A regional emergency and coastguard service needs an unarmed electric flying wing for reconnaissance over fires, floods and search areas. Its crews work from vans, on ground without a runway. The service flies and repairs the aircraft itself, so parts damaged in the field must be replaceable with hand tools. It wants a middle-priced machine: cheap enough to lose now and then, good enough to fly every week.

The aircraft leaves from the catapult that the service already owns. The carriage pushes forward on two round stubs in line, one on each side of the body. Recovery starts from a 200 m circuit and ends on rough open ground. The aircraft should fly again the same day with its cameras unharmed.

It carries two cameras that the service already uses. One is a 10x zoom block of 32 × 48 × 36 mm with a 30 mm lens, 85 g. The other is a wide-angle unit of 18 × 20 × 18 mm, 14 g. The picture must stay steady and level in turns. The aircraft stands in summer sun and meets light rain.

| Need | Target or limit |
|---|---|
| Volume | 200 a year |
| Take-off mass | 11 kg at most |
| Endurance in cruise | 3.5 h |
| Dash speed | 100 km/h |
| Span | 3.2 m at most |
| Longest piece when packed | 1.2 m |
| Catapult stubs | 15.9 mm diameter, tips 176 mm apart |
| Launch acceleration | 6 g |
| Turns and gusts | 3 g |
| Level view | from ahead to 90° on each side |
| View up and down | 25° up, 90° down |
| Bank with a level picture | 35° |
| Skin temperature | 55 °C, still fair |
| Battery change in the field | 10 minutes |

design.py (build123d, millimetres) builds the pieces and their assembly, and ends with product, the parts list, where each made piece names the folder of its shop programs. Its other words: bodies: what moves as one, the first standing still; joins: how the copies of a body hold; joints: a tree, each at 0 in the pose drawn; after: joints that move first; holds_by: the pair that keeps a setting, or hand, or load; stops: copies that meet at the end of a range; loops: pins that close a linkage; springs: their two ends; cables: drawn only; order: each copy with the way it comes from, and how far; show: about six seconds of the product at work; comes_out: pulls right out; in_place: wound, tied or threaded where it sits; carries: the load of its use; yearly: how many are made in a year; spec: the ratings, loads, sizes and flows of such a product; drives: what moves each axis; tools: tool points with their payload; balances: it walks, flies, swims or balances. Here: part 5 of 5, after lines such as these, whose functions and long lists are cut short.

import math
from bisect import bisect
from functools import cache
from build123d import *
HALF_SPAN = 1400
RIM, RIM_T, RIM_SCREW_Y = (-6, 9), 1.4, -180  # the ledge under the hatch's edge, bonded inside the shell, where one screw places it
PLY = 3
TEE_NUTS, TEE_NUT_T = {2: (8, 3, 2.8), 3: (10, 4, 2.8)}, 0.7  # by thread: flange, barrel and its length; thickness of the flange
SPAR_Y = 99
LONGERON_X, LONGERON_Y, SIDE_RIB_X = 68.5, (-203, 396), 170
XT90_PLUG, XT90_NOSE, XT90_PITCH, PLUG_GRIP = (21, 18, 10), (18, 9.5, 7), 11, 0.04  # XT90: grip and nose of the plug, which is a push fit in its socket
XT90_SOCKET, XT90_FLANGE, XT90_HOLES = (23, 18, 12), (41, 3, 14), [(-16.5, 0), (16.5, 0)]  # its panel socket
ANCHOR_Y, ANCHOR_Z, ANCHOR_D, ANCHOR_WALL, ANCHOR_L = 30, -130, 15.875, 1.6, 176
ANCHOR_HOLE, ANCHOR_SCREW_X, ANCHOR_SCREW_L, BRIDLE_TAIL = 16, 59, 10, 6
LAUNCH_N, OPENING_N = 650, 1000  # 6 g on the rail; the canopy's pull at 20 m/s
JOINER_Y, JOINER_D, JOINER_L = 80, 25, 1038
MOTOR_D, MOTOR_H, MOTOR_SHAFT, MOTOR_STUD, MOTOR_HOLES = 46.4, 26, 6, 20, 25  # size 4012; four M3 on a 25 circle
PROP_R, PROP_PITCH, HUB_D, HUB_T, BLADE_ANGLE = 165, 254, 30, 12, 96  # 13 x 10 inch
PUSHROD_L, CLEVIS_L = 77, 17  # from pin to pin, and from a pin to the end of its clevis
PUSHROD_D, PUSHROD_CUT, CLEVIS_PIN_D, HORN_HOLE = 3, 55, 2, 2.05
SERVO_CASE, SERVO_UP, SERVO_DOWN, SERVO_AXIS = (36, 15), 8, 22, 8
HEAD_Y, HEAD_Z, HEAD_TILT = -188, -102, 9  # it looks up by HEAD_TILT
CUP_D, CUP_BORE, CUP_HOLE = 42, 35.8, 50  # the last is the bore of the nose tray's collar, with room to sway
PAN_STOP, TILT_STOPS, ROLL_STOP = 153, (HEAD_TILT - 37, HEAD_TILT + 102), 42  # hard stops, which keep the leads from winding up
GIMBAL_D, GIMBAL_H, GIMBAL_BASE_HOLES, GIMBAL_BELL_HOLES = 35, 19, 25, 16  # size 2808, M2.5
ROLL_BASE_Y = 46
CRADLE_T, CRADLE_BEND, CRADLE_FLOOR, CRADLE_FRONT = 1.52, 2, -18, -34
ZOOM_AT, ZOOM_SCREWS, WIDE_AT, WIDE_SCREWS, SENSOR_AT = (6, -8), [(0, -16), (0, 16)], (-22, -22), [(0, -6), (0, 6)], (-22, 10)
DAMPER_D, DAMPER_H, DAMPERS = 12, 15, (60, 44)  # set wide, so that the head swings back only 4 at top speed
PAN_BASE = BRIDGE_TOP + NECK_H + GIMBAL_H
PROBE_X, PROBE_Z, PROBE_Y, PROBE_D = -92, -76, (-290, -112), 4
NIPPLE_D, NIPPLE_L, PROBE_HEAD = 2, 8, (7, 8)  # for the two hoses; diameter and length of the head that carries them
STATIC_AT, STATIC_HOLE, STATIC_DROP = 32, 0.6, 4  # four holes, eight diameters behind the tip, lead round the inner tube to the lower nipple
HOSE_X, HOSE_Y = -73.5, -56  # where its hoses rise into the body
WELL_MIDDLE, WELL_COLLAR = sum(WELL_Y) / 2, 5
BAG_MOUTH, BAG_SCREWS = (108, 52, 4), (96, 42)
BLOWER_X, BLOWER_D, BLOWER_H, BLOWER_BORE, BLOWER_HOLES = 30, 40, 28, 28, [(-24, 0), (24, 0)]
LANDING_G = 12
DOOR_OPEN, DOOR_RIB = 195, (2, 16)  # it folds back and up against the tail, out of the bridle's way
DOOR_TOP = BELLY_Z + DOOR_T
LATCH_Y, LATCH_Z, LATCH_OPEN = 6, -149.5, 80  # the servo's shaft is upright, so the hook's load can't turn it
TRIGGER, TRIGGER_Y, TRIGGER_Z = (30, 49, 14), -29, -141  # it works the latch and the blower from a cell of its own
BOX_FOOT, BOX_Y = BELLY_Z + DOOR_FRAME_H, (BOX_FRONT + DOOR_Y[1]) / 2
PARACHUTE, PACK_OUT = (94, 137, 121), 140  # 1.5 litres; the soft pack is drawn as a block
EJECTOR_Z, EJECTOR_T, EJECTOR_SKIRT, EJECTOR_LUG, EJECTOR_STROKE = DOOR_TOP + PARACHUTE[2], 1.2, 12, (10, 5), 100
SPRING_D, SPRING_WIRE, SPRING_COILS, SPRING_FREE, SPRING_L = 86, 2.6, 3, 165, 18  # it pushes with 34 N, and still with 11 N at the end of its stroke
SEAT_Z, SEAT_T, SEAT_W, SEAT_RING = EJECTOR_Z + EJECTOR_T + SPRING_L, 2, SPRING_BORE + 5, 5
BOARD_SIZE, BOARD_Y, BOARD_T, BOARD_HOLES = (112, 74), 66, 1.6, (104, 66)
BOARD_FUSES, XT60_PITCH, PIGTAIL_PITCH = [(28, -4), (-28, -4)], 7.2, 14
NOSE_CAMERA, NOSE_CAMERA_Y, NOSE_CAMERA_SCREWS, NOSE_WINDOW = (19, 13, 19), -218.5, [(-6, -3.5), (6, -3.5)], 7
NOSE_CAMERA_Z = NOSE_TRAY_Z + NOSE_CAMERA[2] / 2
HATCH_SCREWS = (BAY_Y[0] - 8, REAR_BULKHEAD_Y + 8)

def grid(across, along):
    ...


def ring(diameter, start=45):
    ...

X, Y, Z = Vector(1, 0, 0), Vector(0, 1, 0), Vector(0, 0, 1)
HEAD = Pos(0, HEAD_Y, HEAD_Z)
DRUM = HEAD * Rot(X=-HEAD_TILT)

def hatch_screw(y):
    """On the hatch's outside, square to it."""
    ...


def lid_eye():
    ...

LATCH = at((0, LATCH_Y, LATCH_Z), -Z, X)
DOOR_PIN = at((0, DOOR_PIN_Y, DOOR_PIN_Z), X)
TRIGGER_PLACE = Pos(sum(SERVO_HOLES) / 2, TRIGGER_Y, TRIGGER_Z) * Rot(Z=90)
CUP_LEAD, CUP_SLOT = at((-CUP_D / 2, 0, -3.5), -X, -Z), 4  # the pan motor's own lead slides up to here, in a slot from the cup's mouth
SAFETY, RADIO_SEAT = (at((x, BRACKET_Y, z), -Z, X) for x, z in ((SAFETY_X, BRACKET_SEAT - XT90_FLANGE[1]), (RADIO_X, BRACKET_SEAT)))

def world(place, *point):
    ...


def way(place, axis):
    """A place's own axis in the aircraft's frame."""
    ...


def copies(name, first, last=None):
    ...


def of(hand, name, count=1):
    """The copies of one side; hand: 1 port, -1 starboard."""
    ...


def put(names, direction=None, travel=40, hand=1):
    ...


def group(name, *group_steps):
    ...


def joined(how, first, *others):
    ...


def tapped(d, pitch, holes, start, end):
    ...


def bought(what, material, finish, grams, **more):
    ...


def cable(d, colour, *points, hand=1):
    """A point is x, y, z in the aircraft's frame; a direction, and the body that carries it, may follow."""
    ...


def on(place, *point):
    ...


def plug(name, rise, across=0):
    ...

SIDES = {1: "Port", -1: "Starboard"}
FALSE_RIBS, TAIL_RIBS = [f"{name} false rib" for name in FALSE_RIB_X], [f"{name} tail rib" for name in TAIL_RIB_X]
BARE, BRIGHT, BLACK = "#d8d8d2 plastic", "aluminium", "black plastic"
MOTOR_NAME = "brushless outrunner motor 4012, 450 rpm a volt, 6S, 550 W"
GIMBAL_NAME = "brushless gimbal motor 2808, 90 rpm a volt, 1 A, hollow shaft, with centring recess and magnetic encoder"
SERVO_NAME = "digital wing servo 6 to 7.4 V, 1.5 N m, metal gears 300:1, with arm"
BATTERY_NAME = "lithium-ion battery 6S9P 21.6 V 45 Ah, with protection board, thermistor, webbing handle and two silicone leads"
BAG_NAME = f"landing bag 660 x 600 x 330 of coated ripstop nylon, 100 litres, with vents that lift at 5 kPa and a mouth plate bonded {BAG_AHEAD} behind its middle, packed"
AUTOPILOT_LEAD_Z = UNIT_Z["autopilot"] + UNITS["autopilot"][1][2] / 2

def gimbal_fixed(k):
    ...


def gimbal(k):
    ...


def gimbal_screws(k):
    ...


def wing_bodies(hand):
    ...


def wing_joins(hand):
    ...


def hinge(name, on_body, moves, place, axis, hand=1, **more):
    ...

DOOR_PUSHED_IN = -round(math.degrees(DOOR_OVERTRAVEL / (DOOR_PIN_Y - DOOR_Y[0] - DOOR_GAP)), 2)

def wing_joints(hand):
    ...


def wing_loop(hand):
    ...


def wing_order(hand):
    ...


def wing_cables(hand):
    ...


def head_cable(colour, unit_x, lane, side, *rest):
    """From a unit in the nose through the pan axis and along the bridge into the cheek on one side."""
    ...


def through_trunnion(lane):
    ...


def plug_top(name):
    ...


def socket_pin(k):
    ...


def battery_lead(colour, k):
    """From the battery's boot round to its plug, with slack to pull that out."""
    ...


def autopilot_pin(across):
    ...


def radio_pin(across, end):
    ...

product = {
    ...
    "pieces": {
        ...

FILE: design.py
        "Motor rotor": bought(MOTOR_NAME, "steel", BRIGHT, 56, threads=[{"male": True, "d": MOTOR_SHAFT, "pitch": 1, "from": [0, 0, MOTOR_H + MOTOR_STUD], "to": [0, 0, MOTOR_H + HUB_T - 3]}]),
        "Propeller": bought("three-blade tractor propeller 13 x 10", "PA6-GF30", BLACK, 32),
        "Snap bush": bought("nylon snap bush for an 8 hole, bore 4.8, walls to 3.2", "PA6", BLACK, 0.2),
        "Spigot bush": bought("nylon snap bush for a 9.5 hole, bore 6.4, walls to 3.2", "PA6", BLACK, 0.3),
        **{f"Pan bearing {name}": bought("thin section bearing 6706-2RS C3, 30 x 37 x 4, 0.95 kN", "bearing steel", "steel", 3.6) for name in ("outer", "inner")},
        "Speed controller": bought("brushless speed controller 6S 40 A with current limit, speed limit and propeller brake, sealed, on a finned heat sink", "aluminium", "black anodised aluminium", 32),
        "Servo": bought(SERVO_NAME, "aluminium", BLACK, 36),
        "Servo arm": bought(SERVO_NAME, "aluminium", BRIGHT, 3),
        "Clevis": bought("steel clevis M3", "steel", "zinc steel", 1.5, threads=[{"male": False, "d": PUSHROD_D, "pitch": 0.5, "from": [CLEVIS_L, 0, 0], "to": [9, 0, 0]}]),
        "Front spacer": bought("round spacer M3 x 8, bore 3.2, outside 6, nylon", "PA6", BLACK, 0.2),
        "Rear spacer": bought("round spacer M3 x 5, bore 3.2, outside 6, nylon", "PA6", BLACK, 0.1),
        "Fairing washer": bought("large washer DIN 9021 M3", "steel", "blackened steel", 0.3),
        **{name: bought(f"tee nut M{d} x 3.5, four prongs, steel", "mild steel", "zinc steel", grams, threads=tapped(d, pitch, [(0, 0)], TEE_NUT_T, -TEE_NUTS[d][2]))
           for name, d, pitch, grams in (("Cover nut", 2, 0.4, 0.4), ("Firewall nut", 3, 0.5, 0.6), ("Fairing nut", 3, 0.5, 0.6))},
        "Clevis pin": bought("pin 2 x 5 for a clevis", "steel", "steel", 0.1),
        "Gimbal motor base": bought(GIMBAL_NAME, "aluminium", "black anodised aluminium", 10, threads=tapped(2.5, 0.45, ring(GIMBAL_BASE_HOLES), 0, 5)),
        "Gimbal stator": bought(GIMBAL_NAME, "copper", "copper", 21),
        "Gimbal encoder": bought(GIMBAL_NAME, "FR4", "green plastic", 1),
        "Gimbal bearing": bought(GIMBAL_NAME, "steel", "steel", 1),
        "Gimbal rotor": bought(GIMBAL_NAME, "steel", "black anodised aluminium", 19, threads=tapped(2.5, 0.45, ring(GIMBAL_BELL_HOLES), GIMBAL_H, GIMBAL_H - 4)),
        "Damper": bought("silicone vibration damper 12 x 15, M3 inside at both ends", "silicone", "grey rubber", 3, threads=tapped(3, 0.5, [(0, 0)], 0, 5) + tapped(3, 0.5, [(0, 0)], DAMPER_H, DAMPER_H - 5)),
        "Window": bought("coated glass disc 76 x 2", "glass", "clear", 23),
        "Zoom camera": bought("block camera with 10x optical zoom, 12 V 3 W", "aluminium", BLACK, 85, threads=tapped(2, 0.4, ZOOM_SCREWS, 0, 4.5)),
        "Wide camera": bought("wide-angle Full HD camera, 12 V 1 W", "aluminium", BLACK, 14, threads=tapped(2, 0.4, WIDE_SCREWS, 0, 4.5)),
        "Forward camera": bought("network camera, 12 V 1 W", "aluminium", BLACK, 12, threads=tapped(2, 0.4, NOSE_CAMERA_SCREWS, 0, 4.5)),
        "Gyro sensor": bought("gyro sensor module of the gimbal driver, 5 V", "FR4", BLACK, 2),
        "Gimbal driver": bought("three-axis gimbal driver, 12 to 26 V in, 1.5 A an axis", "aluminium", BLACK, 20),
        "Network hub": bought("three-port network hub, 12 V 1 W", "aluminium", BLACK, 22),
        "Autopilot": bought("autopilot with gyros, barometer, compass and airspeed sensor, 5 V 3 W", "aluminium", BLACK, 60),
        "Radio": bought("data and video radio with built-in aerial, in a sealed, flanged and finned case, 12 V 6 W", "aluminium", "black anodised aluminium", 90),
        "Parachute trigger": bought("parachute trigger with servo output 3 A, blower output 8 A and its own 2S lithium cell, with protection and thermistor; charges from 12 V", "ABS", BLACK, 40),
        "Blower": bought("brushless blower 40 x 28, 7.4 V 50 W, 4 kPa shut off, 7 litres a second, with its driver and a non-return flap", "PA6", BLACK, 45),
        "Landing bag": bought(BAG_NAME, "fabric", "orange fabric", 80),
        "Bag mouth": bought(BAG_NAME, "PA6", BLACK, 22, threads=tapped(3, 0.5, grid(*BAG_SCREWS), 0, BAG_MOUTH[2])),
        "Navigation antenna": bought("satellite navigation antenna with receiver, 5 V 1 W", "ABS", "white plastic", 130),
        "Battery": bought(BATTERY_NAME, "lithium-ion cells", "blue plastic", 3900),
        "Battery handle": bought(BATTERY_NAME, "fabric", "black fabric", 10, flexible=True),
        "Battery plug": bought("XT90 plug with a spark-quenching contact, 90 A", "PA6", "yellow plastic", 8),
        "Battery socket": bought("XT90 panel socket with two M3 nuts in its flange, 90 A", "PA6", "yellow plastic", 11, threads=tapped(3, 0.5, XT90_HOLES, -PLY, -PLY - XT90_FLANGE[1])),
        "Hatch gasket": bought("soft self-adhesive foam sealing tape 5 x 4", "foam", "black rubber", 3),
        "Nose glass": bought("coated glass disc 6.8 x 1", "glass", "clear", 0.1),
        "Battery strap": bought("hook-and-loop strap 20 wide", "fabric", "black fabric", 10, flexible=True),
        "Parachute": bought("parachute for 12 kg, packed in its bag, with its pilot chute and riser", "fabric", "orange fabric", 450),
        "Bridle": bought("bridle strap of nylon webbing 20 wide, with a sewn eye, 5 kN", "fabric", "black fabric", 15, flexible=True),
        "Airspeed probe": bought("pitot-static tube 4 x 178 with two 2 mm hose nipples", "aluminium", "black anodised aluminium", 6),
        "Safety socket": bought("arming socket XT90 with a front flange, 90 A", "PA6", BLACK, 10),
        "Safety plug": bought("arming loop plug XT90-S, 90 A, whose first contact precharges through 5.6 ohms", "PA6", "red plastic", 12),
        **{name: {"bought": size} for size, names in {
            "BEARING 6800": ("Tilt bearing outer", "Tilt bearing inner"), "ROD M3x55": ("Pushrod",),
            "INSERT M3x4": ("Hatch insert", "Rim insert", "Nacelle insert", "Cheek insert", "Rod insert", "Anchor insert", "Frame insert"), "INSERT M4x6": ("Lock insert",),
            "ISO4032 M3": ("Clevis nut",), "ISO4026 M3x10": ("Rod screw", "Anchor screw"),
            "ISO4762 M2x5": ("Camera screw",), "ISO4762 M2x8": ("Cover screw",), "ISO4762 M2.5x5": ("Rotor screw",), "ISO4762 M2.5x6": ("Gimbal base screw",),
            "ISO4762 M2.5x18": ("Neck screw",), "ISO4762 M3x6": ("Motor screw",), "ISO4762 M3x12": ("Spigot screw",), "ISO4762 M3x16": ("Nacelle screw",), "ISO4762 M4x12": ("Lock screw",),
            "ISO7380 M3x6": ("Hatch screw", "Damper screw", "Head plate screw", "Pan stop screw", "Bag screw"), "ISO7380 M3x8": ("Plate screw",), "ISO7380 M3x12": ("Rear fairing screw", "Side screw"),
            "ISO7380 M3x16": ("Front fairing screw",), "ISO10642 M3x6": ("Socket screw",), "ISO10642 M3x10": ("Bridge screw",),
            "TAPPING 2.2x9.5": ("Servo screw", "Cap screw", "Unit screw", "Controller screw", "Trigger screw", "Radio screw"), "TAPPING 2.2x6.5": ("Rim screw", "Blower screw"),
            "TAPPING 2.9x9.5": ("Board screw", "Antenna screw", "Safety screw")}.items() for name in names},
    },
    "bodies": {
        "airframe": ["Upper shell-1"],
        **wing_bodies(1), **wing_bodies(-1),
        "yoke": ["Gimbal rotor-1", "Neck-1", "Bridge-1", "Motor cheek-1", "Bearing cheek-1", "Trim weight-1", "Tilt bearing outer-1", "Pan bearing inner-1", *copies("Neck screw", 1, 4), *copies("Bridge screw", 1, 4),
                 *copies("Cheek insert", 1, 4), *gimbal_fixed(2), *gimbal_screws(2)],
        "drum": ["Gimbal rotor-2", "Drum-1", "Drum cap-1", "Trunnion-1", "Tilt bearing inner-1", "Bezel-1", "Window-1", *copies("Rotor screw", 1, 4), *copies("Cap screw", 1, 4),
                 *gimbal_fixed(3), *gimbal_screws(3)],
        "cradle": ["Gimbal rotor-3", "Cradle-1", "Zoom camera-1", "Wide camera-1", "Gyro sensor-1", *copies("Rotor screw", 5, 8), *copies("Camera screw", 1, 4)],
        "latch arm": ["Servo arm-3"],
        "door": ["Parachute door-1"],
        "pack": ["Parachute-1"],
        "ejector": ["Ejector plate-1"],
    },
    # Screws in metal threads get medium thread-locker, and those that come out in the field a nylon patch; neither is listed
    "joins": [
        *wing_joins(1), *wing_joins(-1),
        *joined("glue", "Upper shell-1", "Lower shell-1", "Centre spar-1"), *joined("glue", "Lower shell-1", "Centre spar-1", "Rear bulkhead-1"),
        *joined("glue", "Centre nose strip-1", "Upper shell-1", "Lower shell-1", "Nose glass-1", *copies("Longeron", 1, 2)),
        *joined("glue", "Hatch rim-1", "Upper shell-1", "Hatch gasket-1"), *joined("glue", "Hatch-1", "Front landing pad-1", "Rear landing pad-1"),
        ["Hatch-1", "Bag lid-1", "snap"], ["Landing bag-1", "Bag mouth-1", "glue"], ["Blower-1", "Blower seal-1", "glue"], *joined("glue", "Nose tray-1", "Lower shell-1", "Snubber-1"),
        *joined("glue", "Centre collar-1", "Centre sleeve-1", "Centre spar-1"), ["Centre collar-1", "Lock insert-5", "press"],
        *joined("glue", "Battery tray-1", "Front bulkhead-1", "Middle bulkhead-1"), ["Avionics tray-1", "Middle bulkhead-1", "glue"],
        *joined("glue", "Belly fairing-1", *copies("Front spacer", 1, 4), *copies("Rear spacer", 1, 2)), ["Spigot-1", "Spigot bush-1", "snap"],
        ["Front hatch block-1", "Front bulkhead-1", "glue"], ["Rear hatch block-1", "Rear bulkhead-1", "glue"],
        ["Front hatch block-1", "Hatch insert-1", "press"], ["Rear hatch block-1", "Hatch insert-2", "press"],
        *joined("press", "Bearing cheek-1", *copies("Cheek insert", 1, 2)), *joined("press", "Motor cheek-1", *copies("Cheek insert", 3, 4)),
        ["Bearing cheek-1", "Tilt bearing outer-1", "glue"], ["Trunnion-1", "Tilt bearing inner-1", "press"],  # the glue is a weak retaining compound
        ["Spigot-1", "Pan bearing outer-1", "glue"], ["Neck-1", "Pan bearing inner-1", "press"], ["Bearing cheek-1", "Trim weight-1", "glue"],
        *joined("glue", "Drum-1", "Trunnion-1", "Bezel-1"), ["Bezel-1", "Window-1", "glue"], ["Cradle-1", "Gyro sensor-1", "glue"],  # the sensor sits on foam tape
        ["Belly fairing-1", "Probe holder-1", "glue"], ["Probe holder-1", "Airspeed probe-1", "glue"], ["Safety socket-1", "Safety plug-1", "press"],
        *joined("glue", "Door frame-1", "Rear bulkhead-1", "Door pin-1"),
        ["Bridle-1", "Anchor tube-1", "tie"], ["Battery socket-1", "Battery plug-1", "press"], ["Battery-1", "Battery handle-1", "glue"],
        *[join for strap in copies("Battery strap", 1, 2) for join in joined("tie", strap, "Battery-1", "Battery tray-1")],  # closed by hook and loop
    ],
    "joints": [
        *wing_joints(1), *wing_joints(-1),
        # The head's ranges end at hard stops; its driver keeps just inside them
        hinge("pan", "airframe", "yoke", HEAD, Z, range=[-PAN_STOP, PAN_STOP]),
        hinge("tilt", "yoke", "drum", HEAD, X, range=list(TILT_STOPS)),
        hinge("roll", "drum", "cradle", DRUM, Y, range=[-ROLL_STOP, ROLL_STOP]),
        hinge("latch", "airframe", "latch arm", LATCH, -Z, range=[0, LATCH_OPEN]),  # its arm drives nothing: it is the bolt that the door's hook lies on
        hinge("door", "airframe", "door", DOOR_PIN, Z, range=[DOOR_PUSHED_IN, DOOR_OPEN], after={"latch": LATCH_OPEN}, holds_by=["Servo arm-3", "Parachute door-1"]),
        {"name": "pack", "type": "slide", "on": "airframe", "moves": "pack", "at": world(Pos(0, BOX_Y), 0, 0, DOOR_TOP), "axis": [0, 0, -1], "range": [0, PACK_OUT], "comes_out": True,
         "after": {"latch": LATCH_OPEN, "door": DOOR_OPEN}, "holds_by": ["Parachute door-1", "Parachute-1"]},
        {"name": "ejector", "type": "slide", "on": "airframe", "moves": "ejector", "at": world(Pos(0, BOX_Y), 0, 0, EJECTOR_Z), "axis": [0, 0, -1], "range": [0, EJECTOR_STROKE],
         "after": {"latch": LATCH_OPEN, "door": DOOR_OPEN, "pack": PACK_OUT}, "holds_by": ["Ejector plate-1", "Parachute-1"]},
    ],
    "stops": [{"joint": joint, "at": end, "between": between} for joint, ends, between in (
        ("door", [DOOR_PUSHED_IN], ["Parachute door-1", "Door frame-1"]), ("door", [DOOR_OPEN], ["Parachute door-1", "Belly fairing-1"]), ("ejector", (0, EJECTOR_STROKE), ["Ejector plate-1", "Box wall-1"]),
        ("pan", (-PAN_STOP, PAN_STOP), ["Neck-1", "Pan stop screw-1"]), ("tilt", TILT_STOPS, ["Drum-1", "Motor cheek-1"]), ("roll", (-ROLL_STOP, ROLL_STOP), ["Cradle-1", "Drum cap-1"])) for end in ends],
    "springs": [{"copy": "Ejector spring-1", "from": ["airframe", world(Pos(0, BOX_Y), 0, 0, SEAT_Z)], "to": ["ejector", world(Pos(0, BOX_Y), 0, 0, SEAT_Z - SPRING_L)]}],
    "loops": [wing_loop(1), wing_loop(-1)],
    "drives": [
        *[{"joint": f"{SIDES[hand].lower()} propeller", "by": of(hand, "Motor stator") + of(hand, "Motor rotor"), "rated": 0.4, "peak": 0.5, "speed": 54000} for hand in SIDES],
        *[{"joint": name, "by": [f"Servo-{k}", f"Servo arm-{k}"], "rated": 0.6, "peak": 1.5, "speed": 400} for k, name in enumerate(("port servo", "starboard servo", "latch"), 1)],
        *[{"joint": name, "by": [f"Gimbal stator-{k}", f"Gimbal rotor-{k}"], "rated": 0.06, "peak": 0.1, "speed": 180} for k, name in enumerate(("pan", "tilt", "roll"), 1)],
    ],
    "tools": [{"on": "Zoom camera-1", "at": world(DRUM, ZOOM_AT[0], -42, 0), "payload_kg": 0}],  # the cameras are the whole payload
    # Signal, servo and gimbal leads have several cores with their own return, and a plug at each end; each is drawn as one plain cable
    # The head's three leads are threaded with their crimped contacts bare, which click into their housings afterwards and come out for a change; silicone tacks them in the bridge's groove.
    # Battery, 21.6 V (25.2 V full), 56 A peak and 13 A in cruise: by its own leads and XT90 plug to the socket in the bulkhead, whose two fixed leads are soldered to the power board; then through its shunt.
    # Motor rail: through the safety plug, which cuts both motors when pulled and charges their controllers with 4.5 A before it closes, and a 30 A fuse a side; red and black by the wing plug to each speed controller
    #   (limited to 25 A, which is 0.5 N m, and to 9,000 rpm), then three phases to its motor. The controller finds the rotor's position itself and brakes the propeller; its signal is the white lead.
    # 6.5 V, 3 A a side, each from its own fuse and regulator: the grey wing leads, then orange to each elevon servo (2.7 A stalled). The autopilot's signals cross the board into the same leads.
    # 5 V, 2 A: the autopilot, which reads the battery's volts and amps, and the navigation antenna. Two clear hoses take it the probe's total and static pressure.
    # 12 V, 2 A: the radio, and by its network lead the hub, the forward camera and the head's two cameras; the parachute trigger's charge; 1.2 A in all.
    # The trigger's own 7.4 V cell, 8 A: orange to the latch servo, which opens on the autopilot's signal, or when that signal is lost in flight;
    #   then red to the blower (7 A), which fills the landing bag in 20 s, so that the canopy opens at 150 m or more.
    # Battery voltage through a 2 A fuse: the gimbal driver (1.2 A peak), and from it the pan, tilt and roll motors with their encoders, and the gyro sensor.
    "cables": [
        *wing_cables(1), *wing_cables(-1),
        *[battery_lead(colour, k) for colour, k in (("red", 1), ("black", -1))],
        cable(4.4, "red", (*socket_pin(1), Y), (-6, 48.5, 40, X), (5, 44.5, 39.5, X - Y / 2), (*plug("battery", 0, -PIGTAIL_PITCH / 2), -Z)),
        cable(4.4, "black", (*socket_pin(-1), Y), (-16.5, 49, 44.5, X), (0, 49, 45.5, X), (18, 44, 43), (*plug("battery", 0, PIGTAIL_PITCH / 2), -Z)),
        *[cable(4, "red", (6 - BOARD_SIZE[0] / 2, y + k * XT60_PITCH / 2, z, -X), (-LONGERON_X - 6, y + k * XT60_PITCH / 2, z, -X), (-104 - 4 * k, y - 14, 18),
                (*on(SAFETY, -k * XT90_PITCH / 2, 0, -XT90_SOCKET[1]), -Z)) for k in (-1, 1) for _, y, z in [plug("safety", 4)]],
        cable(3, "orange", (*plug_top("latch"), -Y), (-7, 74, 45), (-7, 46, 51, -Y), (-8, 26, 34, -Z), (-24, 26, -20, -Z), (-36, 24, -112, -Z), (-42, 8, -125, -Y), (-50, -16, -130, -Y),
              (*on(TRIGGER_PLACE, 0, TRIGGER[1] / 2 - 2, TRIGGER[2] / 2), X)),
        cable(3, "orange", (*on(TRIGGER_PLACE, 0, 2 - TRIGGER[1] / 2, TRIGGER[2] / 2), X), (32, -11.5, -133, Y), (SERVO_AXIS, LATCH_Y, LATCH_Z + 18, -X)),
        cable(4, "black", (0, ANCHOR_Y, ANCHOR_Z - ANCHOR_D / 2 - BRIDLE_TAIL, -Z), (0, BOX_Y - PARACHUTE[1] / 2, ANCHOR_Z - 25, Y, "pack")),  # the parachute's riser
        cable(3, "red", (*on(TRIGGER_PLACE, -5, 2 - TRIGGER[1] / 2, TRIGGER[2] / 2), X), (42, -20, -130), (44, 8, -125, Y), (38, 24, -110, Z), (34, 26, -40, Z), (32, 48, -19, Y), (32, 82, -16.5, Y), (32, SPAR_Y + 5, -7, Y),
              (BLOWER_X, WELL_MIDDLE - BLOWER_D / 2, -7, Y)),
        cable(1, "white", (*lid_eye(), X), (5, WELL_MIDDLE, lid_eye()[2] - 6, -Z)),  # the lid's cord
        cable(4, "grey", (*plug_top("autopilot"), Y), (-30.5, 110, 20, -Z), (-31, 110, 13, -Z), (-31, 124, AUTOPILOT_LEAD_Z, Y), (*autopilot_pin(1), Y)),
        cable(3, "red", (*plug_top("radio"), -Y), (44, 81, 37), (LONGERON_X, 76, 35.5, X), (90, 52, 29), (100, 34, 8), (*radio_pin(-4, 1), -Z)),
        cable(3, "grey", (*autopilot_pin(7), -Y), (-13, 117, 0, X), (40, 117, 3, X), (LONGERON_X, 118, 6, X), (86, SPAR_Y, 15, -Y), (88, JOINER_Y, 16, -Y), (100, 56, 4), (110, 36, -1), (*radio_pin(4, 1), -Z)),
        cable(3, "red", (*plug_top("head"), -Y), (-10, 80, 36), (-46, 77, 39), (-LONGERON_X, 62, 36), (-84, 42, 33), (-93, 24, 16), (-95, -10, 8, -Y), (-84, -92, 8, -Y), (-LONGERON_X, -108, 8, X), (-46, -105, 5, X), (-35, -116, 4.5, -Y)),
        cable(3, "black", (*autopilot_pin(-6), -Y), (-50, 117, 0, -X), (-LONGERON_X, 117, 5, -X), (-83, SPAR_Y, 16, -Y), (-83, JOINER_Y, 16, -Y), (-84, 40, 13, -Y), (-88, -40, 13, -Y), (-88, -92, 13, -Y),
              (-LONGERON_X, -112, 15, X), (-16, -106, 19, X), (-4, -117, 19, -Y)),
        cable(3, "blue", (*radio_pin(0, -1), Z), (100, -32, 2, -Y), (86, -92, 8, -Y), (LONGERON_X, -108, 8, -X), (46, -105, 5, -X), (35, -116, 4.8, -Y)),

        *[cable(3, "clear", (PROBE_X, PROBE_Y[1] + PROBE_HEAD[1] + NIPPLE_L, PROBE_Z - drop, Y), (PROBE_X, y - 10, PROBE_Z - drop, Y), (PROBE_X + 10, y, PROBE_Z - drop, X),
                (HOSE_X, y, PROBE_Z - drop + 9, Z), (HOSE_X, y, -18, Z), (-76 - drop, -26 + drop, 4, Y), (-84 - drop, 30, 6, Y), (-87 - drop, JOINER_Y, 15.5, Y), (-87 - drop, SPAR_Y, 15.5, Y),
                (-84 - drop, 126 + drop, 8), (-LONGERON_X, 142 + 2 * drop, 2, X), (-54, 142 + 2 * drop, 2, X)) for drop, y in ((0, HOSE_Y - 2), (STATIC_DROP, HOSE_Y + 2))],
        cable(2.5, "blue", (38, -152, 4.8, -Y), (46, -174, 3), (48, -204, 2, -Y), (34, -220.5, 1.5), (NOSE_CAMERA[0] / 2, NOSE_CAMERA_Y - 3, NOSE_CAMERA_Z - 3, -X)),
        cable(2, "black", (-40.5, -152, 4.3, -Y), (-41, -174, 1, -Y), (-30, HEAD_Y, PAN_BASE - 3.5, X), (*on(Pos(0, HEAD_Y, PAN_BASE) * CUP_LEAD, 0, 0, (GIMBAL_D - CUP_D) / 2), X)),
        head_cable("black", -31, 0, 1, (*on(HEAD, 62, 0, 34), "yoke"), (*on(HEAD, 65.5, 0, GIMBAL_D / 2), -Z, "yoke")),
        head_cable("black", -36, -1.1, -1, *through_trunnion(-1.1), (*on(DRUM, -40, 6, -5), "drum"), (*on(DRUM, -39, 26, -3), "drum"), (*on(DRUM, -30, 41, 0), "drum"), (*on(DRUM, -GIMBAL_D / 2, ROLL_BASE_Y - 2.5, 0), X, "drum")),
        head_cable("blue", 31, 1.1, -1, *through_trunnion(1.1), (*on(DRUM, -39, 2, 7), "drum"), (*on(DRUM, -28, 4, 16), "cradle"), (*on(DRUM, ZOOM_AT[0] - 16, 6, 10), X, "cradle")),
        cable(1.5, "blue", (*on(DRUM, ZOOM_AT[0] - 16, -2, -6), -X, "cradle"), (*on(DRUM, WIDE_AT[0], WIDE_AT[1] + 10, -8), way(DRUM, -Y), "cradle")),
        cable(1.5, "black", (*on(DRUM, -15, ROLL_BASE_Y - 2.5, 9), -X, "drum"), (*on(DRUM, -30, 36, 16), "drum"), (*on(DRUM, -30, 21, 19), "cradle"), (*on(DRUM, -24, 13, 4), "cradle"),
              (*on(DRUM, *SENSOR_AT, CRADLE_FLOOR + 4), way(DRUM, -Z), "cradle")),
    ],
    "order": [
        *wing_order(1), *wing_order(-1),
        group("roll unit", put("Cradle-1"), put(gimbal(3), way(DRUM, Y)), put(copies("Rotor screw", 5, 8), way(DRUM, -Y), 10),
              put(["Zoom camera-1", "Wide camera-1", "Gyro sensor-1"], way(DRUM, Z)), put(copies("Camera screw", 1, 4), way(DRUM, -Z)),
              put("Drum cap-1", way(DRUM, Y)), put(gimbal_screws(3), way(DRUM, Y))),
        group("lens", put("Bezel-1"), put("Window-1", way(DRUM, Y))),
        group("pan unit", put("Neck-1"), put(["Pan bearing inner-1", "Pan bearing outer-1"], -Z), put("Bridge-1", -Z), put(gimbal(1), Z), put(copies("Neck screw", 1, 4), -Z),
              put("Spigot-1", Z), put(gimbal_screws(1), Z), put("Pan stop screw-1", X), put("Spigot bush-1", Z)),  # the lead runs up the slot; the base is screwed down where the pan bearing has put it
        group("far cheek", put("Bearing cheek-1"), put("Trim weight-1", X)),
        group("head", put("Drum-1"), put(gimbal(2), X), put(copies("Rotor screw", 1, 4), -X, 10), put("Trunnion-1", -X), put("@roll unit", way(DRUM, Y), 100), put(copies("Cap screw", 1, 4), way(DRUM, Y)),
              put("@lens", way(DRUM, -Y)), put(["Tilt bearing inner-1", "Tilt bearing outer-1"], -X), put("@far cheek", -X), put("Motor cheek-1", X), put(gimbal_screws(2), X),
              put(copies("Cheek insert", 1, 4), Z), put("@pan unit", Z), put(copies("Bridge screw", 1, 4), Z)),
        group("box", put("Box wall-1"), put("Box front-1", -X), put("Spring seat-1", -X), put("Ejector spring-1", -Z),
              {"put": ["Ejector plate-1"], "path": [[0, 0, -EJECTOR_STROKE], [-110, 0, 0]]}, put("Box wall-2", -X), put(copies("Bridle spacer", 1, 2), -Y)),
        group("door unit", put("Door frame-1"), *[put(of(hand, "Frame insert"), X, 20, hand) for hand in SIDES], put("Parachute door-1", -Z), put("Door pin-1", X, 110),
              {"put": ["Servo-3", "Servo arm-3"], "path": [[0, -6, 0], [0, 0, 40]]}, put(copies("Servo screw", 5, 6), Z), put("Parachute trigger-1", Z), put(copies("Trigger screw", 1, 4), Z)),
        group("belly", put("Belly fairing-1"), put("Probe holder-1", -X), put("Airspeed probe-1", Y, 190), *[put(of(hand, "Front spacer", 2) + of(hand, "Rear spacer"), X, 20, hand) for hand in SIDES]),
        group("head mount", put("Head plate-1"), put(copies("Damper", 1, 4), -Z), put(copies("Head plate screw", 1, 4), Z)),
        group("roof", put("Upper shell-1"), put("Hatch rim-1", -Z), put(copies("Rim insert", 1, 6), Z), put("Rim screw-1", way(hatch_screw(RIM_SCREW_Y), Z)), put("Hatch gasket-1", Z)),
        group("lid", put("Hatch-1"), put(["Front landing pad-1", "Rear landing pad-1"], -Z),
              put(["Bag mouth-1", "Landing bag-1"], Z, 50), put(copies("Bag screw", 1, 4), -Z), put("Bag lid-1", Z)),
        put("Longeron-1"), put(["Front bulkhead-1", "Middle bulkhead-1", "Rear bulkhead-1"], -X), put(["Battery tray-1", "Nose tray-1", "Avionics tray-1"], -X, 160), put("Longeron-2", -X),
        put("Centre spar-1", -Z, 180), put("Centre collar-1", -Z, 180), put("Lock insert-5", -Y, 20),
        put([copy for name in ("Side rib", *FALSE_RIBS) for copy in copies(name, 1, 2)], Z, 80), *[put(of(hand, "Centre rib"), X, 30, hand) for hand in SIDES], put("Centre sleeve-1", X, 560),
        put(["Safety bracket-1", "Radio bracket-1"], -Z, 140),
        *[put(of(hand, name, count), -X, 20, hand) for name, count in (("Wing socket", 1), ("Fairing nut", 2)) for hand in SIDES],
        put(["Front hatch block-1", "Rear hatch block-1"], Z), *[put(f"Hatch insert-{k}", way(hatch_screw(y), Z)) for k, y in enumerate(HATCH_SCREWS, 1)],
        put("Forward camera-1", Z), put("@head mount", Z), put([*copies("Damper screw", 1, 4), *copies("Camera screw", 5, 6)], -Z), put("Centre nose strip-1", -Y), put("Nose glass-1", -Y),
        put("@roof", Z, 90), put("Lower shell-1", -Z, 180), put(["Snubber-1", "Safety socket-1", "Radio-1"], -Z), put([*copies("Safety screw", 1, 2), *copies("Radio screw", 1, 4)], -Z), put("Safety plug-1", -Z),
        put("Main joiner-1", X, 820), put("Lock screw-5", -Y, 20),
        put("@box", -Z, 160), put(copies("Anchor bush", 1, 2), -Z, 60), put(copies("Anchor insert", 1, 2), -Z), put("Parachute-1", -Z, 140), put("@door unit", -Z, 60),
        put("@head", -Z, 80), put("Spigot screw-1", Y, 20),
        put(["Power board-1", "Autopilot-1", "Blower-1", "Gimbal driver-1", "Network hub-1"], Z, 80),
        put([*copies("Board screw", 1, 4), *copies("Unit screw", 1, 12), *copies("Blower screw", 1, 2)], Z, 80), put("Blower seal-1", Z),
        {"put": ["Battery socket-1"], "path": [[0, 6, 0], [0, 0, 40]]}, put(copies("Socket screw", 1, 2), -Y, 20),
        put("Navigation antenna-1", Z, 80), put(copies("Antenna screw", 1, 4), Z, 80),
        put(["Battery-1", "Battery handle-1"], Z, 200), {"put": copies("Battery strap", 1, 2), "in_place": "threaded"},
        {"put": ["Battery plug-1"], "path": [[0, -10, 0], [0, 0, 40]]},  # it hangs on the battery's leads, and comes and goes with it
        put("@belly", -Z, 180),
        *[put(names, X, 30, hand) for hand in SIDES for names in (of(hand, "Fairing washer", 3), of(hand, "Front fairing screw", 2) + of(hand, "Rear fairing screw"))],
        put("Anchor tube-1", X, 190), put(copies("Anchor screw", 1, 2), -Z), {"put": ["Bridle-1"], "in_place": "tied"},
        *[step for hand, side in SIDES.items() for step in (
            put(f"@{side} wing", X, 270, hand), put(f"@{side} tip", X, 200, hand), put(of(hand, "Lock screw", 2), -Z), put(of(hand, "Propeller"), -Y), put(of(hand, "Hub cone"), -Y))],
        put("@lid", Z, 50), *[put(f"Hatch screw-{k}", way(hatch_screw(y), Z)) for k, y in enumerate(HATCH_SCREWS, 1)], put(copies("Side screw", 1, 6), Z),
    ],
    "show": [
        {"move": {"port propeller": 720, "starboard propeller": 720, "port servo": -30, "starboard servo": -30, "tilt": 50}, "seconds": 1.2, "steady": True},
        {"move": {"port propeller": 1440, "starboard propeller": 1440, "port servo": 30, "starboard servo": -30, "pan": 90, "roll": 30}, "seconds": 1.2, "steady": True},
        {"move": {"port propeller": 2340, "starboard propeller": 2340, "port servo": -30, "starboard servo": 30, "pan": -90, "tilt": 90, "roll": -30}, "seconds": 1.5, "steady": True},
        {"move": {"port propeller": 2880, "starboard propeller": 2880, "port servo": 0, "starboard servo": 0, "pan": 0, "tilt": 0, "roll": 0}, "seconds": 1.1},
        {"move": {"latch": LATCH_OPEN}, "seconds": 0.3},
        {"move": {"door": 190}, "seconds": 0.5},
        {"move": {"pack": EJECTOR_STROKE, "ejector": EJECTOR_STROKE}, "seconds": 0.4},
    ],
    "carries": [*[{"on": [name], "newtons": round(3 * 9.81 * kg + spring)}  # what stands on each, at 3 g, and the ejector's spring
                  for name, kg, spring in (("Battery tray-1", 3.9, 0), ("Nose tray-1", 0.9, 0), ("Avionics tray-1", 0.25, 0), ("Parachute door-1", 0.45, 34))],
                {"on": ["Anchor tube-1"], "newtons": LAUNCH_N, "way": [0, -1, 0]}],
    "spec": {"grams": 11000, "size": [2 * HALF_SPAN, None, None], "volts": 21.6, "watts": 270, "run_hours": 3.5,  # watts: the mean draw in cruise, an estimate
             "loads": [{"on": "Anchor tube-1", "newtons": OPENING_N, "way": direction, "at": world(Pos(), 0, ANCHOR_Y, ANCHOR_Z)} for direction in ([0, 1, 0], [0, 0, -1])]
             + [{"on": "Battery tray-1", "newtons": round(LANDING_G * 9.81 * 3.9), "way": [0, 0, 1]}]},  # the battery hangs in its straps when it lands
}
